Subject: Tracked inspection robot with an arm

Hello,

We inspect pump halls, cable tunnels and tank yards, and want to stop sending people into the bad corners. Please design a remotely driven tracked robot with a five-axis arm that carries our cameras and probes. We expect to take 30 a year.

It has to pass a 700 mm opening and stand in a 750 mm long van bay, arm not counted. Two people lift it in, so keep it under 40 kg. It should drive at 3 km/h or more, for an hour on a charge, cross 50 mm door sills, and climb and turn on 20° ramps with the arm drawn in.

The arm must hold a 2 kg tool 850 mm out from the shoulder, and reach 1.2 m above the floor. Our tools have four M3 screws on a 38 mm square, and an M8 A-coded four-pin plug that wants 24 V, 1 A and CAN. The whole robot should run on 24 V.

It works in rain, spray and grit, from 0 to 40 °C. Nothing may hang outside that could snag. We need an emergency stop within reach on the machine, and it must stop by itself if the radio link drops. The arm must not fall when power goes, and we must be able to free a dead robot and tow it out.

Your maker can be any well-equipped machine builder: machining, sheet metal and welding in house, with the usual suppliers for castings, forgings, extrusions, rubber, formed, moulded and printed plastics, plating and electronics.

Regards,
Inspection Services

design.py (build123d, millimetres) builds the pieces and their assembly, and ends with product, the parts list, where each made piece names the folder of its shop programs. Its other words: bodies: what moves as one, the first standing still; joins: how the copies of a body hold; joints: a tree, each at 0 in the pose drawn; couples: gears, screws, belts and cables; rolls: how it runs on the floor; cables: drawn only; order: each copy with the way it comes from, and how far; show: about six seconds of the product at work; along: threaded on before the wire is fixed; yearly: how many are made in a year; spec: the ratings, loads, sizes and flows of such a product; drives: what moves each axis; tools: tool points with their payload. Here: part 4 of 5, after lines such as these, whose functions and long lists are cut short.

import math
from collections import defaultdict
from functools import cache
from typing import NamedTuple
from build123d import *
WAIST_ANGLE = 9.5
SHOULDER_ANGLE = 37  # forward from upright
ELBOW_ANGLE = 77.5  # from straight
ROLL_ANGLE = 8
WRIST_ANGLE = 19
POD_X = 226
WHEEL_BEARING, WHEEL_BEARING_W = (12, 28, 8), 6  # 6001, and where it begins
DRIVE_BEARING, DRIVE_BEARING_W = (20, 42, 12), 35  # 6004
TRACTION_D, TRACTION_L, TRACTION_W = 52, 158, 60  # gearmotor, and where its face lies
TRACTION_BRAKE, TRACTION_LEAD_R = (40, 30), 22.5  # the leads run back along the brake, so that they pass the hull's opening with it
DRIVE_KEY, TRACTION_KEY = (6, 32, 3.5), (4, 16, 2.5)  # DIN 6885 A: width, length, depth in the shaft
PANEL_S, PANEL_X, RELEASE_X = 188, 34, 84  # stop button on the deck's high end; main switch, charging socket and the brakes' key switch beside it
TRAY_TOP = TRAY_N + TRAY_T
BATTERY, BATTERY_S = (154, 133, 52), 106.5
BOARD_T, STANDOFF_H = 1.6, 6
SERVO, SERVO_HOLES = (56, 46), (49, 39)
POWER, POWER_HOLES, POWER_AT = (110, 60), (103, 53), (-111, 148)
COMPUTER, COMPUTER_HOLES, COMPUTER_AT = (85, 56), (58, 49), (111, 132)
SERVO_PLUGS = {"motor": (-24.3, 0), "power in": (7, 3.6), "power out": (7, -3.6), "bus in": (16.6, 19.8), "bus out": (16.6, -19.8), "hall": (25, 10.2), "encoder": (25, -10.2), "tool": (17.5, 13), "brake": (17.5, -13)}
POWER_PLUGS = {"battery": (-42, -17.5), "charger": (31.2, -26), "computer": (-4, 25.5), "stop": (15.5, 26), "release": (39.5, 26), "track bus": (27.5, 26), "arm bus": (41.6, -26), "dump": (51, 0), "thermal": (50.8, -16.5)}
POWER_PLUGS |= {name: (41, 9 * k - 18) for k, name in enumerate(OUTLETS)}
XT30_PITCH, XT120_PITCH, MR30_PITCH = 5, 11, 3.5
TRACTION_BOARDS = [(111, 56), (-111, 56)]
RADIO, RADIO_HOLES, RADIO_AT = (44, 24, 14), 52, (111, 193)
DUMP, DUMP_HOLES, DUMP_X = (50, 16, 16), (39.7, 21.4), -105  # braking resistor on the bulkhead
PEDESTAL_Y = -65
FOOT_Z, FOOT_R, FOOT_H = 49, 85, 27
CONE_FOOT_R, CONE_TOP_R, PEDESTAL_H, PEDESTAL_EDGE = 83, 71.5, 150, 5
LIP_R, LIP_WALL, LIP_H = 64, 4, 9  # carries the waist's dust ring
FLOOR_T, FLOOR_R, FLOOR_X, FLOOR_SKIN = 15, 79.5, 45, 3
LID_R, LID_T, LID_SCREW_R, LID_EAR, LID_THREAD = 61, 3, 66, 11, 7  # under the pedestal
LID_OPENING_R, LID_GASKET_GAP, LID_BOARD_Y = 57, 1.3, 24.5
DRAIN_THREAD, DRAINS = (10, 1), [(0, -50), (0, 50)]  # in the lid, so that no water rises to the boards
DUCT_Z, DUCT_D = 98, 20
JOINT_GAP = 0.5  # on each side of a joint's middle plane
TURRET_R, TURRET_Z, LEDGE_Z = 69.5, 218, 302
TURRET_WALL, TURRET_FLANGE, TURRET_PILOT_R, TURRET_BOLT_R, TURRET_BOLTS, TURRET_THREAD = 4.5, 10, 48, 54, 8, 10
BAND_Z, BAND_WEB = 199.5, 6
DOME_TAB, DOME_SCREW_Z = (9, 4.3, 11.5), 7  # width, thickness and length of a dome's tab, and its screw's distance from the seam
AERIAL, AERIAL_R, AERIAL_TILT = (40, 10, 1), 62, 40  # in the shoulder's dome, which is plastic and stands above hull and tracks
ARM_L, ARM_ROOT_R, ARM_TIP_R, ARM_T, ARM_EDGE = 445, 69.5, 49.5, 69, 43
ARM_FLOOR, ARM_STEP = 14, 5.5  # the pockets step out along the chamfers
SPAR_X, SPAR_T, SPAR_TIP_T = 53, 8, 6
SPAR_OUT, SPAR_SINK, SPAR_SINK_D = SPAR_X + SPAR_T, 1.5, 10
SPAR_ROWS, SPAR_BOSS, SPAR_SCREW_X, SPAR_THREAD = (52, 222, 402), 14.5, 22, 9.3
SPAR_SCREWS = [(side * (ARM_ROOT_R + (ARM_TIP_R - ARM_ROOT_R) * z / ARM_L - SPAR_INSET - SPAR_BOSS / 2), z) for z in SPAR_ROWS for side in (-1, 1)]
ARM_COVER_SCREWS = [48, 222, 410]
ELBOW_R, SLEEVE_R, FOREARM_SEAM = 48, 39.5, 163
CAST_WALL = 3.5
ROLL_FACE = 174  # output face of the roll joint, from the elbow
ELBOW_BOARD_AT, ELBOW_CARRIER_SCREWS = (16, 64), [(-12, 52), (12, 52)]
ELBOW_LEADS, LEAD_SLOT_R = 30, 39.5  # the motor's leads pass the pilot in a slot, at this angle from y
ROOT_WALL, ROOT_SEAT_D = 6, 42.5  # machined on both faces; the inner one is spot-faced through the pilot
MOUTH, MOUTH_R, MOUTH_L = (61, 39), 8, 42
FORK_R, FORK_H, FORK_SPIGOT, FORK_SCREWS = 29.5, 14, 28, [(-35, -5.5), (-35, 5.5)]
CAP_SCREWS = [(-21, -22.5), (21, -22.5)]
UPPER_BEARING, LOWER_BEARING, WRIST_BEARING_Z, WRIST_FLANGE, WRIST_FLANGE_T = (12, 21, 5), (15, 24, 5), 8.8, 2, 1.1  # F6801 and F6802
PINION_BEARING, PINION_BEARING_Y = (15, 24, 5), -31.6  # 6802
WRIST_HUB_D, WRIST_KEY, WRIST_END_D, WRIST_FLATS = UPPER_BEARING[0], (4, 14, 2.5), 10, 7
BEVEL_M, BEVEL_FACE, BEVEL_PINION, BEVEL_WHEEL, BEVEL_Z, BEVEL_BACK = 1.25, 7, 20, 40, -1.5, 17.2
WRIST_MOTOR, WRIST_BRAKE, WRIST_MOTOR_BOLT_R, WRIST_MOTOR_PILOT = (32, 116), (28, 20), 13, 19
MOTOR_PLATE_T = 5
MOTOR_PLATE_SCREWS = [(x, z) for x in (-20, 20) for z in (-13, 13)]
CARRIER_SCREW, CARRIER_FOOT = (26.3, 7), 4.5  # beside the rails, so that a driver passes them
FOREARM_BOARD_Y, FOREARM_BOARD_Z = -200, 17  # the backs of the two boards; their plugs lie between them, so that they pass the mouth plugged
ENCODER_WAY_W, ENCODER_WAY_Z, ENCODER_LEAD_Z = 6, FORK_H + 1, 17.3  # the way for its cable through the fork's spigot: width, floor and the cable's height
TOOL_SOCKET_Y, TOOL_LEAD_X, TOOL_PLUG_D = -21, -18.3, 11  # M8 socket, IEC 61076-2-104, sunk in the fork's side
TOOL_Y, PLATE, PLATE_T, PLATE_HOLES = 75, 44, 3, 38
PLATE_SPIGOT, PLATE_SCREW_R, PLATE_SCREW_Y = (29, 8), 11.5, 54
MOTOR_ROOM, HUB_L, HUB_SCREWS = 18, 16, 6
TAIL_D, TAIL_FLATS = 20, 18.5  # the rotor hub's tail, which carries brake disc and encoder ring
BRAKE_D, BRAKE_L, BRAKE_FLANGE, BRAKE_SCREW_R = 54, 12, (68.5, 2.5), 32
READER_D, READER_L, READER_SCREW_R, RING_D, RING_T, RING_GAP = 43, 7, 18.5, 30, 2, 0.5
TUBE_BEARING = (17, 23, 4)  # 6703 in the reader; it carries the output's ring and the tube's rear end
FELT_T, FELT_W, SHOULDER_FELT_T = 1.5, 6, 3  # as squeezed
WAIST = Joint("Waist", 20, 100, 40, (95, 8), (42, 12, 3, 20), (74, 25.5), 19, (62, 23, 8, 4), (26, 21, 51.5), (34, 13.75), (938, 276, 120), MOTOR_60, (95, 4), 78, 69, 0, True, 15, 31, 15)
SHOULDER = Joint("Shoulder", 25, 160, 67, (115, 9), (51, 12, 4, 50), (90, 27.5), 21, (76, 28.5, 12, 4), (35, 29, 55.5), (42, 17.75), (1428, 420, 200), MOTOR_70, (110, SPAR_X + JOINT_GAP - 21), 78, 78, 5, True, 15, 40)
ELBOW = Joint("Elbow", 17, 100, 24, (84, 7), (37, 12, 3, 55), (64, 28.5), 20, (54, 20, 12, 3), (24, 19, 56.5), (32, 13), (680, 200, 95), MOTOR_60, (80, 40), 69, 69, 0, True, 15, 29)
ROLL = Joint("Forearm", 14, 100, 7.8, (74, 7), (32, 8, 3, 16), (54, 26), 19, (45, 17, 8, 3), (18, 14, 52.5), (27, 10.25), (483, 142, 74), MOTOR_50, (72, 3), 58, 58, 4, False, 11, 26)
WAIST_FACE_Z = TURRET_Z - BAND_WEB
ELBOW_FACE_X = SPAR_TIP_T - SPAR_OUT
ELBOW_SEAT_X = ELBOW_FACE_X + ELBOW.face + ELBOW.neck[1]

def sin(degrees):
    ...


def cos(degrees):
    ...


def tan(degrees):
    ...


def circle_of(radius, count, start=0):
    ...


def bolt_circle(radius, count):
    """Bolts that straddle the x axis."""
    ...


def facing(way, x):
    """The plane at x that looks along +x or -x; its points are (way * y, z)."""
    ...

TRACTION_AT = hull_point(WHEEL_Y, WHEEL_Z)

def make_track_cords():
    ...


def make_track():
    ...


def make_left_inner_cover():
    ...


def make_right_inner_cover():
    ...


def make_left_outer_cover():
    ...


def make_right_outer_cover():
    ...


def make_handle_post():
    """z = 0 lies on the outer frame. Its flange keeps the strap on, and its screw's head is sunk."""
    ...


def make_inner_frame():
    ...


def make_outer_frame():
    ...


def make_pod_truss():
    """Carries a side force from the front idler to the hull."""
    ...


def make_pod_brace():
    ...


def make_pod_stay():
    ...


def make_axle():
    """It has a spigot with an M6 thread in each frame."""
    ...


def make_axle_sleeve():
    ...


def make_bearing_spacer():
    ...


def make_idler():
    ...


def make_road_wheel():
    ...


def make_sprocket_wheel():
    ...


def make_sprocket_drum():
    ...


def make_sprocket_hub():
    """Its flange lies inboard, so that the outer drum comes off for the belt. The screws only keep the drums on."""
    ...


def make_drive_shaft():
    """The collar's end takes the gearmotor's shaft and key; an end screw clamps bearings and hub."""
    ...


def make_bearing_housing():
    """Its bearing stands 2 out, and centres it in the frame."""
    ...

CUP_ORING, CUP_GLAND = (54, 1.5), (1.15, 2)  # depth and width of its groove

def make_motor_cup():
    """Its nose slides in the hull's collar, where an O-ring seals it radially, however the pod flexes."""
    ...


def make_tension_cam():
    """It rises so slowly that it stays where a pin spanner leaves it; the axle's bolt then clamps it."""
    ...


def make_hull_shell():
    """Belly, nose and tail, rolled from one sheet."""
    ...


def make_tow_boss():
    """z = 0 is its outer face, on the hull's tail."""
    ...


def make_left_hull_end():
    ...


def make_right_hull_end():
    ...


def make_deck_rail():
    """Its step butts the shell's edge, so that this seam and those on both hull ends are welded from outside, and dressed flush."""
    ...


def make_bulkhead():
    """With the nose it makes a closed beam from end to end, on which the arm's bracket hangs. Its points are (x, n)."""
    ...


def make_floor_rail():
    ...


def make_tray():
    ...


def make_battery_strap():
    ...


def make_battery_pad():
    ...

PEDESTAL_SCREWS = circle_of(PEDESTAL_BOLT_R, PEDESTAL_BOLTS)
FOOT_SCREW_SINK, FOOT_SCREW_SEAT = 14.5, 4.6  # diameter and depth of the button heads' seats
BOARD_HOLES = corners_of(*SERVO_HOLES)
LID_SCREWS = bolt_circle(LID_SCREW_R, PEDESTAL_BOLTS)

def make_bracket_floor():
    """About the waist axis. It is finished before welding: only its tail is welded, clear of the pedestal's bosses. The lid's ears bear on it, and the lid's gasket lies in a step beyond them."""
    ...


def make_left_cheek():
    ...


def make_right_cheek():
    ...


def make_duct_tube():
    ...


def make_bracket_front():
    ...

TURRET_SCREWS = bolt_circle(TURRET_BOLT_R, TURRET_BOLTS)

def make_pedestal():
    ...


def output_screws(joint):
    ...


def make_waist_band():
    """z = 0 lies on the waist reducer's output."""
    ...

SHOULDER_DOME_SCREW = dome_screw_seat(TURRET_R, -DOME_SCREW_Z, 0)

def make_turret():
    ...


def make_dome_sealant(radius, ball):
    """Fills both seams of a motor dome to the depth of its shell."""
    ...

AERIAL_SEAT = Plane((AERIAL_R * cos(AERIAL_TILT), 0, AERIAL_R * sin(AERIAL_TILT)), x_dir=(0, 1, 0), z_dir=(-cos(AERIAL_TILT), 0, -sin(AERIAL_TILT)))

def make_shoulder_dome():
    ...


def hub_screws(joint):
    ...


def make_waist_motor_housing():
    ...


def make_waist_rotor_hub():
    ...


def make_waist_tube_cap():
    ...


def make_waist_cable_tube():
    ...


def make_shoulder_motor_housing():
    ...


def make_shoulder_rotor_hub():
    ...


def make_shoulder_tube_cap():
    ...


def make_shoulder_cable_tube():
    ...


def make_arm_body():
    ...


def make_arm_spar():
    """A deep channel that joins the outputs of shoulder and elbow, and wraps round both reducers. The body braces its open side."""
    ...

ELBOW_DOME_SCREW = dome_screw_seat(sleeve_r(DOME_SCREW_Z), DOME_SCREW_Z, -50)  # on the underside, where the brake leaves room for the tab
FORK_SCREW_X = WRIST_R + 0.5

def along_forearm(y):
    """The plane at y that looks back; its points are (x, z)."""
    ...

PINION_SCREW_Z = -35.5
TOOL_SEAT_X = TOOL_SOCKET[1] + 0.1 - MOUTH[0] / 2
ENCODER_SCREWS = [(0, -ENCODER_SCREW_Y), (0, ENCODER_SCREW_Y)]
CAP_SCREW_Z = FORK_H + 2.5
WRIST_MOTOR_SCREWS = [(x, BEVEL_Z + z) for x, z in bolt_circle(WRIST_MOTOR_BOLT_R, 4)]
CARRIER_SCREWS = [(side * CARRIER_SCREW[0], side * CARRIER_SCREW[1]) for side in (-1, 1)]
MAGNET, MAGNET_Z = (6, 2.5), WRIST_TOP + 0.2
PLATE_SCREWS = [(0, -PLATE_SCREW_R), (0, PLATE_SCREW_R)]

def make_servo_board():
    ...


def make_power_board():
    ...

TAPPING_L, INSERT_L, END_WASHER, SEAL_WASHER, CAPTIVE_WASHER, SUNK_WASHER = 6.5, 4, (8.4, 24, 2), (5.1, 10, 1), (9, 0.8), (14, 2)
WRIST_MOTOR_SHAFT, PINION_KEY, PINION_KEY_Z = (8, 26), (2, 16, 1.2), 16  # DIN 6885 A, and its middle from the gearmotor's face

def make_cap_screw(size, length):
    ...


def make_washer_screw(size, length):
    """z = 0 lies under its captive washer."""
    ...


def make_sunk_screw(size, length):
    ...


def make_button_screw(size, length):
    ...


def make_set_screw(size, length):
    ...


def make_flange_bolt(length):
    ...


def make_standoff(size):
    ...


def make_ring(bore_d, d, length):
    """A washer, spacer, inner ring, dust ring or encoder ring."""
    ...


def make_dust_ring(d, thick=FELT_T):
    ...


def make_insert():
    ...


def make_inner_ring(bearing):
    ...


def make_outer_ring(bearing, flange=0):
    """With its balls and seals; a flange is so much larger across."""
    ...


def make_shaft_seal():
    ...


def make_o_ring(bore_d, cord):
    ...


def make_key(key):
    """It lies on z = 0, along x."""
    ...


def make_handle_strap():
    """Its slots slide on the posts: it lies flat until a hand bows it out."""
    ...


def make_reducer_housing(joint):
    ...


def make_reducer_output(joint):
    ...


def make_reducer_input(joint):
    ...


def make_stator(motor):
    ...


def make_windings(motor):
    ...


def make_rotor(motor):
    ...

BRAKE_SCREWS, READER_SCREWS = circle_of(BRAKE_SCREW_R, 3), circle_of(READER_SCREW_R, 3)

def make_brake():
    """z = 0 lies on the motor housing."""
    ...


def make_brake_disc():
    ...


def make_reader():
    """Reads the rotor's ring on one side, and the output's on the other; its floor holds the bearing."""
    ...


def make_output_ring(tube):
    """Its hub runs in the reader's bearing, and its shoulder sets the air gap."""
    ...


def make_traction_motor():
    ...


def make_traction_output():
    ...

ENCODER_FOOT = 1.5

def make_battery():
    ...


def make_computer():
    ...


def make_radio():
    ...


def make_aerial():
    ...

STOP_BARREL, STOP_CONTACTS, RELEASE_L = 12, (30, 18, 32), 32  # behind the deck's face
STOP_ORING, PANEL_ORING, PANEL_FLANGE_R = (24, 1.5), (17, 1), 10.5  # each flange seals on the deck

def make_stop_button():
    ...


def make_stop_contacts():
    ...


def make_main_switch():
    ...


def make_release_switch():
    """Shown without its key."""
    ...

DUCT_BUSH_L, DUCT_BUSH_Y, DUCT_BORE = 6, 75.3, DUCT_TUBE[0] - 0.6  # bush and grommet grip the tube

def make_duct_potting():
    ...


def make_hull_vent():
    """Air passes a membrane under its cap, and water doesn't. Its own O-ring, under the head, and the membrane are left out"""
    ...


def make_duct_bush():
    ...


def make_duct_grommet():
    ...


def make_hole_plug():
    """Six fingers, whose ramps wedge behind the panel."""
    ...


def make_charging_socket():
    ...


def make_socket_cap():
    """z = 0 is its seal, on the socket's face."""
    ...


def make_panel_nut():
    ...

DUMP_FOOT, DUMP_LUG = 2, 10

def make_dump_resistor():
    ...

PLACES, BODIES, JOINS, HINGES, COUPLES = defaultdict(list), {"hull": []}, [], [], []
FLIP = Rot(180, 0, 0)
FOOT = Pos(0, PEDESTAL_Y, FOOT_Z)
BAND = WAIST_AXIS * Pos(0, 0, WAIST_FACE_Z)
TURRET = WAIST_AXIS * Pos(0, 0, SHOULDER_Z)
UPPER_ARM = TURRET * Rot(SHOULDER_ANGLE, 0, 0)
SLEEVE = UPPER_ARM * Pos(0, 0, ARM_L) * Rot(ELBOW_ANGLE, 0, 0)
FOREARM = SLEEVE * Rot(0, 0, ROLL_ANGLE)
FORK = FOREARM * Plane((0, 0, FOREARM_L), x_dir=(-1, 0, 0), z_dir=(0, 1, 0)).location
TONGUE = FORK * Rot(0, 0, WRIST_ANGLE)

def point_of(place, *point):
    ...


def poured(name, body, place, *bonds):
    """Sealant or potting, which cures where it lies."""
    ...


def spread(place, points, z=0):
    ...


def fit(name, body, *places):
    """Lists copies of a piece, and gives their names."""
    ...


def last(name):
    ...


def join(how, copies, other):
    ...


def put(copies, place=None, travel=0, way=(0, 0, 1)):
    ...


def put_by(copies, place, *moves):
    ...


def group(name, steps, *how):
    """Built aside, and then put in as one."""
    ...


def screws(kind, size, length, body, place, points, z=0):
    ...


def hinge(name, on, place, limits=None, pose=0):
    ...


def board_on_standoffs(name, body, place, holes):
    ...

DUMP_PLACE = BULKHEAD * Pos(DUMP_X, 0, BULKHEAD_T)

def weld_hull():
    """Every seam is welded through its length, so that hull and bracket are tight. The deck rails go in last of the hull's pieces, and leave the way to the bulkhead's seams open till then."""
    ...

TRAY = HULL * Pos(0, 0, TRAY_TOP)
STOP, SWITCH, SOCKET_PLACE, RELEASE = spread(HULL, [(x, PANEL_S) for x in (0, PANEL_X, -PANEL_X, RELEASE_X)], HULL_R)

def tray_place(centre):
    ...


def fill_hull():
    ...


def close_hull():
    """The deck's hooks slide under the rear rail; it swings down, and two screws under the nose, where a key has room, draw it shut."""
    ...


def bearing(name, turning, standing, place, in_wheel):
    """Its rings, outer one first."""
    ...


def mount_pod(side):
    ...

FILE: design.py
# ---- Arm

MODULES = {  # where the housing lies, where the output is turned to, and the bodies that carry them
    WAIST: (Pos(0, PEDESTAL_Y, WAIST_FACE_Z - WAIST.face), BAND * Pos(0, 0, -WAIST.face), "hull", "waist"),
    SHOULDER: (*[link * facing(-1, SHOULDER.face - SPAR_X).location * Rot(0, 0, 90) for link in (TURRET, UPPER_ARM)], "waist", "shoulder"),
    ELBOW: (*[link * facing(-1, ELBOW_FACE_X + ELBOW.face).location * Rot(0, 0, -ELBOW_LEADS) for link in (SLEEVE, UPPER_ARM * Pos(0, 0, ARM_L))], "elbow", "shoulder"),
    ROLL: (*[link * Pos(0, 0, ROLL_FACE - ROLL.face) for link in (SLEEVE, FOREARM)], "elbow", "forearm"),
}
# The elbow goes until its sleeve nears the upper arm, and the shoulder forward until the upper arm nears the turret's ledge. The shoulder's rear limit is the controller's only.
RANGES = {"waist": (-170, 170), "shoulder": (-77, 93), "elbow": (-107, 107), "forearm": (-170, 170), "wrist": (-90, 90)}
hinge("waist", "hull", BAND, RANGES["waist"], WAIST_ANGLE)
hinge("shoulder", "waist", TURRET * Plane.YZ.location, RANGES["shoulder"], SHOULDER_ANGLE)
hinge("elbow", "shoulder", SLEEVE * Plane.YZ.location, RANGES["elbow"], ELBOW_ANGLE)
hinge("forearm", "elbow", SLEEVE * Pos(0, 0, FOREARM_SEAM), RANGES["forearm"], ROLL_ANGLE)
hinge("wrist", "forearm", FORK, RANGES["wrist"], WRIST_ANGLE)


def mount_module(joint, travel):
    """Builds a joint module on the bench, and screws it into its link."""
    (place, turned, fixed, moving), name, down = MODULES[joint], joint.name, (0, 0, -1)
    spinning, motor, rear = f"{name.lower()} rotor", place * Pos(0, 0, joint.stack_z), place * FLIP
    housing, hub, tube = fit(f"{name} motor housing", fixed, place), fit(f"{name} rotor hub", spinning, place), fit(f"{name} cable tube", moving, turned)
    reducer = fit(f"{name} reducer", fixed, place) + fit(f"{name} reducer output", moving, turned) + fit(f"{name} reducer input", spinning, place)
    cap = join("glue", fit(f"{name} tube cap", moving, turned), reducer[1])
    hinge(spinning, fixed, place * FLIP if joint is SHOULDER else place)
    COUPLES.append({"follows": spinning, "drive": name.lower(), "ratio": -joint.ratio, "between": [reducer[2], reducer[1]], "unit": True})
    steps = [
        put(housing),
        put(join("glue", fit(f"{name} stator", fixed, motor), housing[0]) + fit(f"{name} windings", fixed, motor), place, 60),
        *group(f"{name.lower()} gearing", [
            put(reducer),
            *group(spinning, [put(hub), put(join("glue", fit(f"{name} rotor", spinning, motor), hub[0]), place, 25)], place, 20, down),
            screws("Cap screw", 3, 20, spinning, rear, hub_screws(joint), HUB_L - joint.input_z),
        ], place, 90),
    ]
    if joint.brake:
        steps += [
            put(fit("Brake", fixed, place * Pos(0, 0, joint.rear_z)) + fit("Brake disc", spinning, place * Pos(0, 0, joint.rear_z)), rear, 25),
            screws("Cap screw", 2.5, 6, fixed, rear, BRAKE_SCREWS, BRAKE_FLANGE[1] - joint.rear_z),
            put(join("glue", fit("Rotor encoder ring", spinning, place * Pos(0, 0, joint.reader_z - RING_GAP - RING_T)), hub[0]), rear, 15),
        ]
    reader, rings = fit("Encoder reader", fixed, place * Pos(0, 0, joint.reader_z)), bearing("Tube bearing", moving, fixed, place * Pos(0, 0, joint.reader_z - READER_L), False)
    join("glue", rings[:1], reader[0])
    ring = join("glue", fit("Output encoder ring" if joint.brake else f"{name} encoder ring", moving, place * Pos(0, 0, joint.tube_z)), tube[0])
    steps += [
        *group(f"{name.lower()} encoder", [put(reader), put(rings, rear, 10), put(ring, rear, 15)], rear, 15),
        screws("Cap screw", 2, 10, fixed, rear, READER_SCREWS, READER_L - joint.reader_z),
        *group(f"{name.lower()} tube", [put(cap), put(join("glue", tube, cap[0]), rear, 15 + joint.standpipe)], place, 120),
    ]
    if joint in (SHOULDER, ELBOW):
        steps.append(put(join("glue", fit(f"{name} dust ring", fixed, place * Pos(0, 0, ARM_FLOOR - 0.5 - FELT_W + (place.inverse() * (TURRET if joint is SHOULDER else SLEEVE)).position.Z)), housing[0]), rear, 80))
    return group(f"{name.lower()} module", steps, place, travel) + [screws("Cap screw", *joint.bolts[2:], fixed, place, bolt_circle(*joint.bolts[:2]), joint.flange[1])]


WAIST_BOARD, SHOULDER_BOARD = [FOOT * Rot(0, 0, angle) * Pos(0, LID_BOARD_Y, LID_T) for angle in (0, 180)]


def mount_dome(name, casting, body, link, screw, wall, way, *fittings):
    """Lip and screw locate it, and a bead of sealant shuts and bonds its seams."""
    dome, seat = fit(f"{name} dome", body, link), link * screw.location
    inside = seat * Pos(0, 0, 0.3 - wall - DOME_TAB[1]) * FLIP
    insert = join("press", fit("Threaded insert", body, inside), dome[0])  # set with heat
    return [
        *group(f"{name.lower()} dome", [put(dome), put(insert, inside, 10), *fittings], link, 90, (0, 0, way)),
        screws("Sunk screw", 3, 8, body, seat, [(0, 0)]),
        poured(f"{name} sealant", body, link, dome[0], last(casting)),
    ]


def close_foot():
    lid = fit("Foot lid", "hull", FOOT)
    return [
        *group("foot lid", [
            put(lid),
            put(fit("Drain plug", "hull", *spread(FOOT * FLIP, DRAINS)), FOOT * FLIP, 10),
            put(join("glue", fit("Lid gasket", "hull", FOOT * Pos(0, 0, LID_T)), lid[0]), FOOT, 10),
            *[step for place in (WAIST_BOARD, SHOULDER_BOARD) for step in board_on_standoffs("Servo board", "hull", place, SERVO_HOLES)],
        ], FOOT, 40, (0, 0, -1)),
        screws("Sunk screw", 3, 8, "hull", FOOT * FLIP, LID_SCREWS),
    ]


AERIAL_PLACE = TURRET * AERIAL_SEAT.location
DUCT = Plane((0, 0, DUCT_Z), x_dir=(-1, 0, 0), z_dir=(0, 1, 0)).location


def mount_column():
    pedestal, aerial = fit("Pedestal", "hull", FOOT), join("glue", fit("Aerial", "waist", AERIAL_PLACE), "Shoulder dome-1")
    tube = fit("Duct tube", "hull", DUCT)
    join("press", ["Duct grommet-1", "Duct bush-1"], tube[0])
    return [
        {"group": "column", "steps": [
            put(pedestal),
            put(join("glue", fit("Waist dust ring", "hull", FOOT * Pos(0, 0, PEDESTAL_H + LIP_H - FELT_W - 1)), pedestal[0]), FOOT, 20),
            put(join("glue", fit("Duct bush", "hull", FOOT * Pos(0, DUCT_BUSH_Y, DUCT_Z - FOOT_Z) * Rot(-90, 0, 0)), pedestal[0]), FOOT, 15, (0, 1, 0)),
            *mount_module(WAIST, 100),
            put(fit("Waist band", "waist", BAND), BAND, 40),
            screws("Cap screw", 4, 10, "waist", BAND, output_screws(WAIST), BAND_WEB - 1),
            put(fit("Turret", "waist", TURRET), BAND, 40),
            screws("Cap screw", 5, 16, "waist", BAND * FLIP, TURRET_SCREWS),
        ]},
        put_by(["@column"], FOOT, (0, 0, FLOOR_T + 5), (0, -200, 0)),
        screws("Button screw", 8, 25, "hull", FOOT * FLIP, PEDESTAL_SCREWS, -FOOT_SCREW_SEAT),
        {"group": "duct", "steps": [put(tube), poured("Duct potting", "hull", DUCT, tube[0])]},  # potted on the loom, and pushed in from the foot
        put_by(["@duct"], FOOT, (0, -75, 0), (0, 0, -70)),
        *mount_module(SHOULDER, 130),
        *mount_dome("Shoulder", "Turret", "waist", TURRET, SHOULDER_DOME_SCREW, TURRET_WALL, 1, put(aerial, AERIAL_PLACE, 70)),
    ]


ELBOW_BOARD = SLEEVE * facing(1, ELBOW_BOARD_AT[0]).location * Pos(0, ELBOW_BOARD_AT[1]) * Rot(0, 0, 90)


def build_elbow():
    """The elbow module goes in first, its leads lying in the pilot's slot. The board is plugged in front of the sleeve's mouth, and slides in on their slack."""
    carrier, bosses = fit("Elbow carrier", "elbow", SLEEVE), SLEEVE * facing(-1, ELBOW_SEAT_X).location
    return [
        put(fit("Elbow housing", "elbow", SLEEVE)),
        *mount_module(ELBOW, 110),
        {"group": "elbow board", "steps": [
            put(carrier),
            put(join("press", fit("Threaded insert", "elbow", *spread(bosses, ELBOW_CARRIER_SCREWS)), carrier[0]), bosses, 10),  # set with heat
            put(fit("Servo board", "elbow", ELBOW_BOARD), ELBOW_BOARD, 10),
            put(fit("Tapping screw", "elbow", *spread(ELBOW_BOARD, BOARD_HOLES, BOARD_T)), ELBOW_BOARD, 10),
        ]},
        put_by(["@elbow board"], SLEEVE, (0.5, 0, 0), (0, 0, 23), (-13.5, 0, 18), (0, 0, 100)),
        screws("Sunk screw", 3, 8, "elbow", SLEEVE * facing(-1, JOINT_GAP).location, ELBOW_CARRIER_SCREWS),
        *mount_module(ROLL, 100),
        put(join("glue", fit("Forearm dust ring", "elbow", SLEEVE * Pos(0, 0, ROLL_FACE - FELT_W - 1.8)), "Forearm reducer-1"), SLEEVE, 25),
    ]


def mount_upper_arm():
    spar_face = UPPER_ARM * facing(-1, -SPAR_OUT).location
    return [
        *group("upper arm", [
            put(fit("Arm body", "shoulder", UPPER_ARM)),
            put(fit("Arm spar", "shoulder", UPPER_ARM), spar_face, 20),
            screws("Cap screw", 5, 16, "shoulder", spar_face, SPAR_SCREWS, SPAR_SCREW_X - SPAR_OUT) | {"travel": SPAR_OUT},
        ], spar_face, 80),
        screws("Sunk screw", 4, 12, "shoulder", spar_face, output_screws(SHOULDER), -SPAR_SINK),
        {"group": "elbow", "steps": build_elbow()},
        put_by(["@elbow"], UPPER_ARM, (5.5, 0, 0), (0, 0, 120)),
        screws("Sunk screw", 3, 10, "shoulder", spar_face * Pos(0, ARM_L), output_screws(ELBOW)),
        *mount_dome("Elbow", "Elbow housing", "elbow", SLEEVE, ELBOW_DOME_SCREW, CAST_WALL, -1),
        put(fit("Arm root dome", "shoulder", UPPER_ARM), spar_face, 80),
        put(fit("Arm tip dome", "shoulder", UPPER_ARM), UPPER_ARM, 110),
        put(fit("Cover spacer", "shoulder", spar_face * Pos(0, ARM_COVER_SCREWS[1])), spar_face, 10),
        put(fit("Arm cover", "shoulder", UPPER_ARM), spar_face, 60),
        screws("Sunk screw", 3, 12, "shoulder", UPPER_ARM * facing(-1, -ARM_T).location, [(0, z) for z in ARM_COVER_SCREWS]),
        poured("Arm sealant", "shoulder", UPPER_ARM, *map(last, ("Arm body", "Arm cover", "Arm root dome", "Arm tip dome"))),
    ]


BEVEL_APEX = FORK * Pos(0, 0, BEVEL_Z)
PINION = BEVEL_APEX * Rot(-90, 0, 0) * Rot(0, 0, 180 / BEVEL_PINION - WRIST_ANGLE * BEVEL_WHEEL / BEVEL_PINION)
WRIST_MOTOR_Y = -MOUTH_L - MOTOR_PLATE_T
FOREARM_BOARDS = [FORK * Rot(0, 90 + 90 * way, 0) * Pos(0, FOREARM_BOARD_Y, -FOREARM_BOARD_Z) * Rot(0, 0, -90 * way) for way in (1, -1)]  # wrist and forearm, end for end
TOOL = TONGUE * along_forearm(TOOL_Y).location
TOOL_SOCKET_PLACE = FORK * facing(-1, TOOL_SEAT_X).location * Pos(-TOOL_SOCKET_Y, 0)


def build_wrist():
    """Fork, gearmotor and boards are plugged in front of the mouth, and slide into the forearm as one cartridge."""
    fork, plate, sides = fit("Wrist fork", "forearm", FORK), FORK * along_forearm(-MOUTH_L).location, (FORK, FORK * Rot(0, 180, 0))
    upper, lower = [bearing(name, "wrist", "forearm", side * Pos(0, 0, WRIST_BEARING_Z), False) for name, side in zip(("Wrist bearing", "Bevel bearing"), sides)]
    sleeve, inner = fit("Pinion sleeve", "forearm", PINION), bearing("Pinion bearing", "wrist motor", "forearm", PINION * Pos(0, 0, PINION_BEARING_Y), False)
    join("glue", [upper[0], lower[0]], fork[0])
    join("glue", inner[:1], sleeve[0])
    output = PINION * Pos(0, 0, WRIST_MOTOR_Y) * Rot(0, 0, 90)
    hinge("wrist motor", "forearm", PINION)
    COUPLES.append({"follows": "wrist motor", "drive": "wrist", "ratio": -BEVEL_WHEEL / BEVEL_PINION, "between": ["Bevel pinion-1", "Bevel wheel-1"]})
    return [
        put(fork),
        put(join("glue", fit("Tool socket", "forearm", TOOL_SOCKET_PLACE), fork[0]), TOOL_SOCKET_PLACE, 20),
        poured("Tool potting", "forearm", FORK, fork[0]),
        *group("tongue", [
            put(fit("Wrist tongue", "wrist", TONGUE)),
            put(fit("Tool plate", "wrist", TOOL), TONGUE, 20, (0, 1, 0)),
            screws("Cap screw", 3, 16, "wrist", TOOL, PLATE_SCREWS, TOOL_Y - PLATE_SCREW_Y),
        ], TONGUE, 60, (0, 1, 0)),
        *group("wrist shaft", [
            put(fit("Wrist shaft", "wrist", TONGUE * Rot(0, 0, 90))),
            put(upper, FORK, 35, (0, 0, -1)),
            put(fit("Wrist key", "wrist", TONGUE * Rot(0, 0, 90) * facing(1, WRIST_HUB_D / 2 - WRIST_KEY[2]).location * Rot(0, 0, 90)), TONGUE, 10, (0, 1, 0)),
        ], FORK, 45),
        screws("Set screw", 3, 6, "wrist", TONGUE * facing(1, WRIST_HUB_D / 2 + 6).location, [(0, 0)]),
        *group("bevel wheel", [put(fit("Bevel wheel", "wrist", BEVEL_APEX * Rot(0, 0, WRIST_ANGLE + 90))), put(lower, FORK, 15)], FORK, 20, (0, 0, -1)),
        put(fit("Sunk washer", "wrist", TONGUE * FLIP * Pos(0, 0, BEVEL_BACK)), FORK, 15, (0, 0, -1)),
        screws("Sunk screw", 3, 8, "wrist", TONGUE * FLIP, [(0, 0)], BEVEL_BACK + SUNK_WASHER[1]),
        put(join("glue", fit("Magnet", "wrist", TONGUE * Pos(0, 0, MAGNET_Z)), "Wrist shaft-1"), FORK, 15),
        put(fit("Wrist encoder", "forearm", FORK * Pos(0, 0, FORK_H)), FORK, 15),
        screws("Cap screw", 2, 5, "forearm", FORK, ENCODER_SCREWS, FORK_H + ENCODER_FOOT),
        poured("Encoder potting", "forearm", FORK, fork[0]),
        *[step for side in sides for step in (put(fit("Wrist cap", "forearm", side), side, 25), screws("Cap screw", 2, 6, "forearm", side, CAP_SCREWS, CAP_SCREW_Z))],
        *group("wrist drive", [
            put(fit("Wrist motor", "forearm", BEVEL_APEX * Rot(-90, 0, 0) * Pos(0, 0, WRIST_MOTOR_Y)) + fit("Wrist motor shaft", "wrist motor", output)),
            put(fit("Pinion key", "wrist motor", output * Pos(0, 0, PINION_KEY_Z) * facing(1, WRIST_MOTOR_SHAFT[0] / 2 - PINION_KEY[2]).location * Rot(0, 0, 90)), output, 10, (1, 0, 0)),
            put(fit("Motor plate", "forearm", plate), PINION, 35),
            screws("Sunk screw", 3, 10, "forearm", plate * FLIP, [(x, -z) for x, z in WRIST_MOTOR_SCREWS]),
            *group("pinion", [put(sleeve), put(inner, PINION, 10), put(fit("Bevel pinion", "wrist motor", PINION), PINION, 25)], PINION, 30),
            screws("Set screw", 4, 5, "wrist motor", PINION * facing(1, WRIST_MOTOR_SHAFT[0] / 2 + 5).location, [(0, PINION_SCREW_Z)]) | {"travel": 15},
        ], plate, 40),
        screws("Cap screw", 3, 10, "forearm", plate, MOTOR_PLATE_SCREWS, MOTOR_PLATE_T),
        put(fit("Forearm carrier", "forearm", FORK), plate, 110),
        screws("Cap screw", 3, 8, "forearm", plate, CARRIER_SCREWS, MOTOR_PLATE_T + CARRIER_FOOT) | {"travel": -FOREARM_BOARD_Y},
        *[step for place in FOREARM_BOARDS for step in (put(fit("Servo board", "forearm", place), place * FLIP, 30), put(fit("Tapping screw", "forearm", *spread(place * FLIP, BOARD_HOLES)), place * FLIP, 10))],
    ]


def mount_forearm():
    return [
        put(fit("Forearm", "forearm", FOREARM), FOREARM, 30),
        screws("Cap screw", 3, 10, "forearm", FOREARM, output_screws(ROLL), ROLL_FACE + ROOT_WALL),
        *group("wrist", build_wrist(), FOREARM, 240),
        *[screws("Sunk screw", 3, 10, "forearm", FORK * facing(way, way * FORK_SCREW_X).location, [(way * y, z) for y, z in FORK_SCREWS]) for way in (-1, 1)],
    ]


ORDER = weld_hull() + mount_pod("Left") + mount_pod("Right") + fill_hull() + mount_column() + mount_upper_arm() + mount_forearm() + close_foot() + close_hull()


# ======== Cables
# They are finished on the bench: their plugs pass the 14 mm tubes one by one, and the roll module comes with its leads threaded.
# Left out are the ties and sleeves on each side of a joint, the slack over the foot lid, and the 120 ohm plugs that end the bus

BATTERY_D, WIRE_D, PHASE_D, SIGNAL_D = 6, 2.4, 2, 1.8
BOARD_TOP = STANDOFF_H + BOARD_T
POLES = [("red rubber", -1), ("black rubber", 1)]
TRUNK = [("red rubber", -2.6, "power", -XT30_PITCH / 2), ("black rubber", 0, "power", XT30_PITCH / 2), ("green rubber", 2.6, "bus", 0)]  # 24 V, 0 V and the bus, side by side
DUCT_LANES = circle_of(4, 7) + [(0, 0)]


def via(body, place, *points):
    return [(body, Vector(point_of(place, *point))) for point in points]


def plug(body, board, at, rise, along=0, across=0):
    """From a socket on a board's top face, straight up."""
    return via(body, board, *[(at[0] + along, at[1] + across, z) for z in (0, rise)])


def cable(d, finish, *legs):
    """Straight runs through the legs' points, with bends of 3.3 diameters' radius."""
    corners = [corner for leg in legs for corner in leg]
    ways = [(b - a).normalized() for (_, a), (_, b) in zip(corners, corners[1:])]
    through = [(*corners[0], ways[0])]
    for (body, corner), before, after in zip(corners[1:], ways, ways[1:]):
        reach = max(3.3 * d * tan(before.get_angle(after) / 2), 1)
        through += [(body, corner - before * reach, before), (body, corner + after * reach, after)]
    through.append((*corners[-1], ways[-1]))
    return {"d": d, "finish": finish, "through": [[body, [round(v, 2) for v in point], [round(v, 4) for v in way]] for body, point, way in through]}


POWER_FACE, LEFT_FACE, RIGHT_FACE = [tray_place(centre) * Pos(0, 0, BOARD_TOP) for centre in (POWER_AT, *TRACTION_BOARDS)]
WAIST_FACE, SHOULDER_FACE = [place * Pos(0, 0, BOARD_TOP) for place in (WAIST_BOARD, SHOULDER_BOARD)]
ELBOW_FACE, WRIST_FACE, ROLL_BOARD_FACE = [place * Pos(0, 0, BOARD_T) for place in (ELBOW_BOARD, *FOREARM_BOARDS)]


def on_tray(*points):
    return via("hull", TRAY, *points)


def in_foot(*points):
    return via("hull", FOOT, *points)


def in_sleeve(*points):
    return via("elbow", SLEEVE, *points)


def in_fork(*points):
    return via("forearm", FORK, *points)


def from_power(name, rise, along=0, across=0):
    return plug("hull", POWER_FACE, POWER_PLUGS[name], rise, along, across)


def to_servo(body, board, name, rise, along=0, across=0):
    return plug(body, board, SERVO_PLUGS[name], rise, along, across)[::-1]


def through_duct(lane, side=-1):
    """Along the front of the tray, down through the hatch, and into the pedestal."""
    a, b = DUCT_LANES[lane]
    return on_tray((side * 70, 204 + b, 39 - a), (-a, 204 + b, 39 - a)) + in_foot((a, 106, DUCT_Z - FOOT_Z + b), (a, 62, DUCT_Z - FOOT_Z + b))


def elbow_slack(lane, high=False):
    """Most of a turn round the roll joint's reader, in a loom of three by three: it lets the board come out of the sleeve."""
    r, z = 25.4 + 2.6 * (lane % 3), 88 + 2.6 * (lane // 3)
    end = [(18, -29, 102), (28.6, -19.8, 100)] if high else [(r - 20, -r - 4, z), (r / 2 + 14.5, -22.5 - r / 12, z - 18)]
    return in_sleeve(*[(r * cos(a), r * sin(a), z) for a in (105, 150, 195, 240)], *end)


def forearm_slack(r, end, y):
    """One and a half turns in the forearm's root, up to this angle: they let the wrist come out of the mouth."""
    return in_fork(*[(r * cos(end + 45 * k), y + 10 + 0.85 * k, r * sin(end + 45 * k)) for k in range(-12, 1)])


def traction_lead(side, angle):
    """From the gearmotor's shoulder along its brake, and back beside it."""
    shoulder = POD_X - TRACTION_W - TRACTION_L + TRACTION_BRAKE[1]
    return on_tray(*[(side * x, TRACTION_AT[0] + r * cos(angle), TRACTION_AT[1] - TRAY_TOP + r * sin(angle)) for x, r in ((shoulder, TRACTION_LEAD_R), (22, TRACTION_LEAD_R), (22, 39), (84, 39))])


def hull_cables():
    end, nose, (cx, cs), (rx, rs), cables = -BATTERY[0] / 2, BATTERY_S + BATTERY[1] / 2, COMPUTER_AT, RADIO_AT, []
    for side, board, name, rise in ((1, LEFT_FACE, "left", 56.5), (-1, RIGHT_FACE, "right", 40)):
        cables += [
            cable(5, "black rubber", from_power(name, rise), to_servo("hull", board, "power in", rise)),
            *[cable(PHASE_D, "black rubber", traction_lead(side, 27 + 7 * k), to_servo("hull", board, "motor", 30 + 3 * k, 0, -side * k * MR30_PITCH)) for k in (-1, 0, 1)],
            cable(WIRE_D, "grey rubber", traction_lead(side, 42), to_servo("hull", board, "hall", 30)),
            cable(WIRE_D, "grey rubber", traction_lead(side, 50), to_servo("hull", board, "brake", 34)),
        ]
    for finish, pole in POLES:
        o = 1.25 * pole
        cables += [
            cable(BATTERY_D, finish, on_tray((end, 165 + 3 * pole, 43 - 5 * pole), (-93.5 - 5.5 * pole, 148, 53)), from_power("battery", 50, 0, pole * XT120_PITCH / 2)[::-1]),
            cable(2, finish, from_power("dump", 28, 0, pole * XT30_PITCH / 2), via("hull", DUMP_PLACE, *[(-pole * (DUMP[0] / 2 + DUMP_LUG - 2), 0, z) for z in (DUMP[2] + 6, DUMP[2] / 2 + 1.5)])),
            cable(2, finish, via("hull", STOP, (o, 5, -STOP_CONTACTS[2])), on_tray((o, PANEL_S + 5, 24 - o), (-72 - o, PANEL_S + 5, 24 - o), (-72 - o, PANEL_S + 5, 50 + o)), from_power("stop", 42 + o, -2 * o)[::-1]),
            cable(2, finish, via("hull", SWITCH, (o, 0, -26)), on_tray((PANEL_X + o, PANEL_S, 8 + o), (51 - o, PANEL_S, 8 + o), (51 - o, PANEL_S, 44), (51 - o, nose, 44))),  # the loops let the deck be lifted
            cable(2, finish, via("hull", SOCKET_PLACE, (o, 0, -19)), on_tray((o - PANEL_X, PANEL_S, 10 - o), (-51 - o, PANEL_S, 10 - o), (-51 - o, PANEL_S, 34 - o), (-68, PANEL_S + 1, 34 - o)), from_power("charger", 26.4 - o, pole * XT30_PITCH / 2)[::-1]),
        ]
    return cables + [
        cable(3.2, "grey rubber", via("hull", RELEASE, (0, 0, -RELEASE_L)), on_tray((RELEASE_X, PANEL_S, 24), (66, 197, 12), (-58, 197, 12), (-76, 198, 59), (-120, 192, 59)), from_power("release", 40)[::-1]),
        cable(WIRE_D, "white rubber", from_power("thermal", 22), via("hull", DUMP_PLACE, (0, 0, DUMP[2] + 8), (0, 0, DUMP[2]))),
        cable(4.5, "black rubber", from_power("computer", 51), on_tray((cx + 8, cs - 38, 51 + BOARD_TOP), (cx + 8, cs - 38, 15))),
        cable(WIRE_D, "green rubber", from_power("track bus", 22), on_tray((-127, 160, 30)), to_servo("hull", RIGHT_FACE, "bus in", 22)),
        cable(WIRE_D, "green rubber", to_servo("hull", RIGHT_FACE, "bus out", 49.5)[::-1], to_servo("hull", LEFT_FACE, "bus in", 49.5)),
        cable(WIRE_D, "grey rubber", on_tray((cx, cs + 38, 21), (cx, cs + 38, 34), (rx, rs, 34), (rx, rs, RADIO[2]))),
        cable(SIGNAL_D, "black rubber", on_tray((rx - 16, rs, RADIO[2]), (rx - 16, rs, 39)), through_duct(7, 1), in_foot((8, 20, 52), (0, -4.6, 58)), via("waist", BAND, (0, -4.6, 34)),
              via("waist", TURRET, (48, -22, -95), (48, -28, 0), (42, -29, 26)), via("waist", AERIAL_PLACE, (1 - AERIAL[0] / 2, 0, AERIAL[2] + 0.8))),
    ]

def arm_feeds():
    """Waist and shoulder have a pair each; the bus goes on from one to the other."""
    cables = [
        cable(WIRE_D, "green rubber", from_power("arm bus", 31), through_duct(0), to_servo("hull", WAIST_FACE, "bus in", 24)),
        cable(WIRE_D, "green rubber", to_servo("hull", WAIST_FACE, "bus out", 30)[::-1], to_servo("hull", SHOULDER_FACE, "bus in", 30)),
    ]
    for k, (finish, pole) in enumerate(POLES):
        shift = pole * XT30_PITCH / 2
        cables += [
            cable(WIRE_D, finish, from_power("waist", 31, shift), through_duct(5 + k), to_servo("hull", WAIST_FACE, "power in", 28, shift)),
            cable(WIRE_D, finish, from_power("shoulder", 34, shift), through_duct(3 + k), in_foot((-16 - shift, 12, 46)), to_servo("hull", SHOULDER_FACE, "power in", 28, shift)),
        ]
    return cables


def arm_trunk():
    """To the elbow and on to forearm and wrist, through the tubes of the joints, in which the wires twist."""
    lane, cables = -SPAR_OUT - 1.5, []
    for k, (finish, o, kind, shift) in enumerate(TRUNK):
        if kind == "power":
            y = FOREARM_BOARD_Y + SERVO_PLUGS["power in"][0] + shift
            source, rise = from_power("elbow", 37, shift) + through_duct(2 - k), 18
            arrival = forearm_slack(29, 160, -247 + 3.3 * k) + in_fork((-27, y, 8.5 + k)) + to_servo("forearm", ROLL_BOARD_FACE, "power in", 24 + k, shift)
            link = to_servo("forearm", ROLL_BOARD_FACE, "power out", 24, shift)[::-1] + in_fork((19.8, y - 2, 8.6), (19.8, y - 12, -8.6)) + to_servo("forearm", WRIST_FACE, "power in", 24, -shift)
        else:
            source, rise = to_servo("hull", SHOULDER_FACE, "bus out", 26)[::-1], 11
            arrival = forearm_slack(25.5, 195, -247) + in_fork((-25, -215, -6.5)) + to_servo("forearm", ROLL_BOARD_FACE, "bus in", 9)
            link = to_servo("forearm", ROLL_BOARD_FACE, "bus out", 15.4)[::-1] + to_servo("forearm", WRIST_FACE, "bus out", 15.4)
        cables += [
            cable(WIRE_D, finish, source, in_foot((o, 0, 58)), via("waist", BAND, (o, 0, 32)), via("waist", TURRET, (54, o, -100), (54, o, 0)),
                  via("shoulder", UPPER_ARM, (lane, o, 0), (lane, 11 + o, 40), (lane, 10 + o, ARM_L - 33), (lane, o, ARM_L)),
                  in_sleeve((42.2, o, 0), (39, o + 2, 36), (22, 30, 62 - o)), elbow_slack(k, kind == "bus"), to_servo("elbow", ELBOW_FACE, f"{kind} in", rise, shift)),
            cable(WIRE_D, finish, to_servo("elbow", ELBOW_FACE, f"{kind} out", rise - 1, shift)[::-1], in_sleeve((22, 30.5, 56 + o), (o, 30, 74 + o / 2), (o, 1.5, 77)), in_fork((-o, -246, 1.5)), arrival),
            cable(WIRE_D, finish, link),
        ]
    return cables


def joint_leads():
    """Phases, Hall sensors, brake and encoder of each joint, to its servo board."""
    def lead(joint, name, reach, *legs, board, rise, phase=0):
        place, _, body, moving = MODULES[joint]
        owner = {SHOULDER: "hull", ROLL: moving}.get(joint, body)
        notch = joint.rear_z + joint.back + (2.2 if joint.brake else 1.8)
        r, y, z = {"motor": (joint.motor.d / 2 - 4, 2.1 * phase - 1, notch), "hall": (joint.motor.d / 2 - 4, 3.2, notch), "brake": (BRAKE_D / 2, 0, joint.rear_z - 7), "encoder": (READER_D / 2, 0, joint.reader_z - 3)}[name]
        d = (PHASE_D if joint.brake else 3.2) if name == "motor" else SIGNAL_D
        return cable(d, "black rubber" if name == "motor" else "grey rubber", via(body, place, (-r, y, z), (-reach, y, z)), *legs, to_servo(owner, board, name, rise, 0, phase * MR30_PITCH))

    def down_the_waist(x, y):
        return via("waist", BAND, (x, y, 36)) + in_foot((x, y, 62))

    return [
        *[lead(WAIST, "motor", 48, in_foot((-48, 2.1 * k - 1, 70)), board=WAIST_FACE, rise=27, phase=k) for k in (-1, 0, 1)],
        lead(WAIST, "hall", 43, in_foot((-43, 4, 62), (-10, 34, 42)), board=WAIST_FACE, rise=16),
        lead(WAIST, "brake", 37, in_foot((-37, 5, 62), (0, 14, 46)), board=WAIST_FACE, rise=16),
        lead(WAIST, "encoder", 30, in_foot((-30, 6, 64), (10, 20, 56)), board=WAIST_FACE, rise=20),
        *[lead(SHOULDER, "motor", 92, down_the_waist(2.1 * k, 2.6), board=SHOULDER_FACE, rise=27, phase=k) for k in (-1, 0, 1)],
        *[lead(SHOULDER, name, 92, down_the_waist(x, -2.4), board=SHOULDER_FACE, rise=rise) for name, x, rise in (("hall", -2, 18), ("brake", 0, 22), ("encoder", 2, 20))],
        *[lead(ELBOW, "motor", 41, in_sleeve((18.5 - 2.1 * k, 32.5, 52)), elbow_slack(4 + k), board=ELBOW_FACE, rise=18, phase=k) for k in (-1, 0, 1)],
        lead(ELBOW, "hall", 41, in_sleeve((15, 33.5, 56)), elbow_slack(6), board=ELBOW_FACE, rise=14),
        lead(ELBOW, "brake", 35, in_sleeve((25, 27, 45)), elbow_slack(7), board=ELBOW_FACE, rise=16),
        lead(ELBOW, "encoder", 27, in_sleeve((29, 23, 45)), elbow_slack(8), board=ELBOW_FACE, rise=18),
        lead(ROLL, "motor", 35, in_sleeve((-35, -1, 84), (0, -1.7, 76)), in_fork((0, -244, -1.7)), forearm_slack(29, 20, -244), board=ROLL_BOARD_FACE, rise=25),
        lead(ROLL, "hall", 34, in_sleeve((-34, 3.2, 85), (-2.7, -1.7, 83)), in_fork((2.7, -247, -1.7)), forearm_slack(22, 135, -247), in_fork((-10.2, -232, -1.2)), board=ROLL_BOARD_FACE, rise=14.2),
        lead(ROLL, "encoder", 33, in_sleeve((-33, -5, 83), (2.7, -1.7, 72)), in_fork((-2.7, -244, -1.7)), forearm_slack(22, 315, -244), in_fork((10.2, -232, -1.2)), board=ROLL_BOARD_FACE, rise=14.2),
    ]


def wrist_leads():
    """The thin ones run midway between the two boards."""
    rear, plate = WRIST_MOTOR_Y - WRIST_MOTOR[1], WRIST_MOTOR_Y - 2

    def to_wrist(name, rise=14.2):
        return to_servo("forearm", WRIST_FACE, name, rise)

    return [
        cable(2.8, "black rubber", in_fork((0, rear, -9.6)), to_wrist("motor", 25)),
        cable(SIGNAL_D, "grey rubber", in_fork((-10.2, rear, 1.2)), to_wrist("hall")),
        cable(SIGNAL_D, "grey rubber", in_fork((12.5, rear, 0)), to_wrist("brake", 15.4)),
        cable(SIGNAL_D, "grey rubber", in_fork((4, -9.2, 17), (4, -19, 17), (0, -26, ENCODER_LEAD_Z), (0, -90, ENCODER_LEAD_Z), (10.2, rear + 2, 14), (10.2, rear - 10, 1.2)), to_wrist("encoder")),
        cable(WIRE_D, "grey rubber", in_fork((TOOL_LEAD_X, TOOL_SOCKET_Y, 0), (TOOL_LEAD_X, plate, 0), (-17.5, rear - 1, 0), (-13, rear - 10, 0)), to_wrist("tool", 15.4)),
    ]


if __name__ == "__main__":
    assembly = Compound(children=[
        *[place * make_hull_shell() for place in PLACES["Hull shell"]],  # Hull shell
        *[place * make_bracket_floor() for place in PLACES["Bracket floor"]],  # Bracket floor
        *[place * make_left_cheek() for place in PLACES["Left cheek"]],  # Left cheek
        *[place * make_right_cheek() for place in PLACES["Right cheek"]],  # Right cheek
        *[place * make_bracket_front() for place in PLACES["Bracket front"]],  # Bracket front
        *[place * make_floor_rail() for place in PLACES["Floor rail"]],  # Floor rail
        *[place * make_bulkhead() for place in PLACES["Bulkhead"]],  # Bulkhead
        *[place * make_tow_boss() for place in PLACES["Tow boss"]],  # Tow boss
        *[place * make_deck_rail() for place in PLACES["Deck rail"]],  # Deck rail
        *[place * make_left_hull_end() for place in PLACES["Left hull end"]],  # Left hull end
        *[place * make_right_hull_end() for place in PLACES["Right hull end"]],  # Right hull end
        *[place * make_duct_grommet() for place in PLACES["Duct grommet"]],  # Duct grommet
        *[place * make_hull_vent() for place in PLACES["Hull vent"]],  # Hull vent
        *[place * make_set_screw(8, 8) for place in PLACES["Set screw M8x8"]],  # Set screw M8x8
        *[place * make_inner_frame() for place in PLACES["Inner frame"]],  # Inner frame
        *[place * make_track() for place in PLACES["Track"]],  # Track
        *[place * make_track_cords() for place in PLACES["Track cords"]],  # Track cords
        *[place * make_axle() for place in PLACES["Axle"]],  # Axle
        *[place * make_pod_truss() for place in PLACES["Pod truss"]],  # Pod truss
        *[place * make_flange_bolt(12) for place in PLACES["Flange bolt M6x12"]],  # Flange bolt M6x12
        *[place * make_cap_screw(5, 6) for place in PLACES["Cap screw M5x6"]],  # Cap screw M5x6
        *[place * make_tension_cam() for place in PLACES["Tension cam"]],  # Tension cam
        *[place * make_flange_bolt(16) for place in PLACES["Flange bolt M6x16"]],  # Flange bolt M6x16
        *[place * make_standoff(3) for place in PLACES["Cover standoff"]],  # Cover standoff
        *[place * make_bearing_housing() for place in PLACES["Bearing housing"]],  # Bearing housing
        *[place * make_outer_ring(DRIVE_BEARING) for place in PLACES["Drive bearing outer ring"]],  # Drive bearing outer ring
        *[place * make_inner_ring(DRIVE_BEARING) for place in PLACES["Drive bearing inner ring"]],  # Drive bearing inner ring
        *[place * make_shaft_seal() for place in PLACES["Shaft seal"]],  # Shaft seal
        *[place * make_drive_shaft() for place in PLACES["Drive shaft"]],  # Drive shaft
        *[place * make_traction_motor() for place in PLACES["Traction motor"]],  # Traction motor
        *[place * make_traction_output() for place in PLACES["Traction motor shaft"]],  # Traction motor shaft
        *[place * make_key(TRACTION_KEY) for place in PLACES["Motor key"]],  # Motor key
        *[place * make_motor_cup() for place in PLACES["Motor cup"]],  # Motor cup
        *[place * make_cap_screw(5, 12) for place in PLACES["Cap screw M5x12"]],  # Cap screw M5x12
        *[place * make_cap_screw(4, 16) for place in PLACES["Cap screw M4x16"]],  # Cap screw M4x16
        *[place * make_key(DRIVE_KEY) for place in PLACES["Drive key"]],  # Drive key
        *[place * make_left_inner_cover() for place in PLACES["Left inner cover"]],  # Left inner cover
        *[place * make_aerial() for place in PLACES["Aerial"]],  # Aerial
        *[place * make_sunk_screw(3, 8) for place in PLACES["Sunk screw M3x8"]],  # Sunk screw M3x8
        *[place * make_o_ring(*CUP_ORING) for place in PLACES["Cup O-ring"]],  # Cup O-ring
        *[place * make_pod_brace() for place in PLACES["Pod brace"]],  # Pod brace
        *[place * make_pod_stay() for place in PLACES["Pod stay"]],  # Pod stay
        *[place * make_cap_screw(6, 30) for place in PLACES["Cap screw M6x30"]],  # Cap screw M6x30
        *[place * make_sprocket_hub() for place in PLACES["Sprocket hub"]],  # Sprocket hub
        *[place * make_sprocket_drum() for place in PLACES["Sprocket drum"]],  # Sprocket drum
        *[place * make_sprocket_wheel() for place in PLACES["Sprocket wheel"]],  # Sprocket wheel
        *[place * make_washer_screw(4, 40) for place in PLACES["Washer screw M4x40"]],  # Washer screw M4x40
        *[place * make_idler() for place in PLACES["Idler"]],  # Idler
        *[place * make_outer_ring(WHEEL_BEARING) for place in PLACES["Wheel bearing outer ring"]],  # Wheel bearing outer ring
        *[place * make_inner_ring(WHEEL_BEARING) for place in PLACES["Wheel bearing inner ring"]],  # Wheel bearing inner ring
        *[place * make_bearing_spacer() for place in PLACES["Bearing spacer"]],  # Bearing spacer
        *[place * make_road_wheel() for place in PLACES["Road wheel"]],  # Road wheel
        *[place * make_axle_sleeve() for place in PLACES["Axle sleeve"]],  # Axle sleeve
        *[place * make_outer_frame() for place in PLACES["Outer frame"]],  # Outer frame
        *[place * make_cap_screw(4, 12) for place in PLACES["Cap screw M4x12"]],  # Cap screw M4x12
        *[place * make_ring(*END_WASHER) for place in PLACES["End washer"]],  # End washer
        *[place * make_cap_screw(8, 16) for place in PLACES["Cap screw M8x16"]],  # Cap screw M8x16
        *[place * make_hole_plug() for place in PLACES["Hole plug"]],  # Hole plug
        *[place * make_left_outer_cover() for place in PLACES["Left outer cover"]],  # Left outer cover
        *[place * make_right_outer_cover() for place in PLACES["Right outer cover"]],  # Right outer cover
        *[place * make_handle_strap() for place in PLACES["Handle strap"]],  # Handle strap
        *[place * make_handle_post() for place in PLACES["Handle post"]],  # Handle post
        *[place * make_right_inner_cover() for place in PLACES["Right inner cover"]],  # Right inner cover
        *[place * make_battery_strap() for place in PLACES["Battery strap"]],  # Battery strap
        *[place * make_stop_contacts() for place in PLACES["Stop contacts"]],  # Stop contacts
        *[place * make_o_ring(*STOP_ORING) for place in PLACES["Stop O-ring"]],  # Stop O-ring
        *[place * make_o_ring(*PANEL_ORING) for place in PLACES["Panel O-ring"]],  # Panel O-ring
        *[place * make_stop_button() for place in PLACES["Stop button"]],  # Stop button
        *[place * make_main_switch() for place in PLACES["Main switch"]],  # Main switch
        *[place * make_charging_socket() for place in PLACES["Charging socket"]],  # Charging socket
        *[place * make_socket_cap() for place in PLACES["Socket cap"]],  # Socket cap
        *[place * make_release_switch() for place in PLACES["Release switch"]],  # Release switch
        *[place * make_panel_nut() for place in PLACES["Switch nut"]],  # Switch nut
        *[place * make_panel_nut() for place in PLACES["Socket nut"]],  # Socket nut
        *[place * make_dump_resistor() for place in PLACES["Dump resistor"]],  # Dump resistor
        *[place * make_cap_screw(3, 5) for place in PLACES["Cap screw M3x5"]],  # Cap screw M3x5
        *[place * make_tray() for place in PLACES["Tray"]],  # Tray
        *[place * make_standoff(2.5) for place in PLACES["Board standoff"]],  # Board standoff
        *[place * make_servo_board() for place in PLACES["Servo board"]],  # Servo board
        *[place * make_cap_screw(2.5, 5) for place in PLACES["Cap screw M2.5x5"]],  # Cap screw M2.5x5
        *[place * make_power_board() for place in PLACES["Power board"]],  # Power board
        *[place * make_computer() for place in PLACES["Computer"]],  # Computer
        *[place * make_radio() for place in PLACES["Radio"]],  # Radio
        *[place * make_cap_screw(4, 8) for place in PLACES["Cap screw M4x8"]],  # Cap screw M4x8
        *[place * make_battery() for place in PLACES["Battery"]],  # Battery
        *[place * make_battery_pad() for place in PLACES["Battery pad"]],  # Battery pad
        *[place * make_cap_screw(3, 6) for place in PLACES["Cap screw M3x6"]],  # Cap screw M3x6
        *[place * make_pedestal() for place in PLACES["Pedestal"]],  # Pedestal
        *[place * make_dust_ring(2 * LIP_R) for place in PLACES["Waist dust ring"]],  # Waist dust ring
        *[place * make_duct_bush() for place in PLACES["Duct bush"]],  # Duct bush
        *[place * make_duct_tube() for place in PLACES["Duct tube"]],  # Duct tube
        *[place * make_duct_potting() for place in PLACES["Duct potting"]],  # Duct potting
        *[place * make_waist_motor_housing() for place in PLACES["Waist motor housing"]],  # Waist motor housing
        *[place * make_waist_rotor_hub() for place in PLACES["Waist rotor hub"]],  # Waist rotor hub
        *[place * make_waist_cable_tube() for place in PLACES["Waist cable tube"]],  # Waist cable tube
        *[place * make_reducer_housing(WAIST) for place in PLACES["Waist reducer"]],  # Waist reducer
        *[place * make_reducer_output(WAIST) for place in PLACES["Waist reducer output"]],  # Waist reducer output
        *[place * make_reducer_input(WAIST) for place in PLACES["Waist reducer input"]],  # Waist reducer input
        *[place * make_waist_tube_cap() for place in PLACES["Waist tube cap"]],  # Waist tube cap
        *[place * make_stator(WAIST.motor) for place in PLACES["Waist stator"]],  # Waist stator
        *[place * make_windings(WAIST.motor) for place in PLACES["Waist windings"]],  # Waist windings
        *[place * make_rotor(WAIST.motor) for place in PLACES["Waist rotor"]],  # Waist rotor
        *[place * make_cap_screw(3, 20) for place in PLACES["Cap screw M3x20"]],  # Cap screw M3x20
        *[place * make_brake() for place in PLACES["Brake"]],  # Brake
        *[place * make_brake_disc() for place in PLACES["Brake disc"]],  # Brake disc
        *[place * make_cap_screw(2.5, 6) for place in PLACES["Cap screw M2.5x6"]],  # Cap screw M2.5x6
        *[place * make_ring(TAIL_D + 0.02, RING_D, RING_T) for place in PLACES["Rotor encoder ring"]],  # Rotor encoder ring
        *[place * make_reader() for place in PLACES["Encoder reader"]],  # Encoder reader
        *[place * make_cap_screw(2, 10) for place in PLACES["Cap screw M2x10"]],  # Cap screw M2x10
        *[place * make_output_ring(WAIST.tube) for place in PLACES["Output encoder ring"]],  # Output encoder ring
        *[place * make_output_ring(ROLL.tube) for place in PLACES["Forearm encoder ring"]],  # Forearm encoder ring
        *[place * make_outer_ring(TUBE_BEARING) for place in PLACES["Tube bearing outer ring"]],  # Tube bearing outer ring
        *[place * make_inner_ring(TUBE_BEARING) for place in PLACES["Tube bearing inner ring"]],  # Tube bearing inner ring
        *[place * make_waist_band() for place in PLACES["Waist band"]],  # Waist band
        *[place * make_cap_screw(4, 10) for place in PLACES["Cap screw M4x10"]],  # Cap screw M4x10
        *[place * make_turret() for place in PLACES["Turret"]],  # Turret
        *[place * make_cap_screw(5, 16) for place in PLACES["Cap screw M5x16"]],  # Cap screw M5x16
        *[place * make_button_screw(8, 25) for place in PLACES["Button screw M8x25"]],  # Button screw M8x25
        *[place * make_shoulder_motor_housing() for place in PLACES["Shoulder motor housing"]],  # Shoulder motor housing
        *[place * make_shoulder_rotor_hub() for place in PLACES["Shoulder rotor hub"]],  # Shoulder rotor hub
        *[place * make_shoulder_cable_tube() for place in PLACES["Shoulder cable tube"]],  # Shoulder cable tube
        *[place * make_reducer_housing(SHOULDER) for place in PLACES["Shoulder reducer"]],  # Shoulder reducer
        *[place * make_reducer_output(SHOULDER) for place in PLACES["Shoulder reducer output"]],  # Shoulder reducer output
        *[place * make_reducer_input(SHOULDER) for place in PLACES["Shoulder reducer input"]],  # Shoulder reducer input
        *[place * make_shoulder_tube_cap() for place in PLACES["Shoulder tube cap"]],  # Shoulder tube cap
        *[place * make_stator(SHOULDER.motor) for place in PLACES["Shoulder stator"]],  # Shoulder stator
        *[place * make_windings(SHOULDER.motor) for place in PLACES["Shoulder windings"]],  # Shoulder windings
        *[place * make_rotor(SHOULDER.motor) for place in PLACES["Shoulder rotor"]],  # Shoulder rotor
        *[place * make_dust_ring(SHOULDER.neck[0], SHOULDER_FELT_T) for place in PLACES["Shoulder dust ring"]],  # Shoulder dust ring
        *[place * make_cap_screw(4, 50) for place in PLACES["Cap screw M4x50"]],  # Cap screw M4x50
        *[place * make_shoulder_dome() for place in PLACES["Shoulder dome"]],  # Shoulder dome
        *[place * make_dome_sealant(TURRET_R, 1) for place in PLACES["Shoulder sealant"]],  # Shoulder sealant
        *[place * make_insert() for place in PLACES["Threaded insert"]],  # Threaded insert
        *[place * make_arm_body() for place in PLACES["Arm body"]],  # Arm body
        *[place * make_arm_spar() for place in PLACES["Arm spar"]],  # Arm spar
        *[place * make_sunk_screw(4, 12) for place in PLACES["Sunk screw M4x12"]],  # Sunk screw M4x12
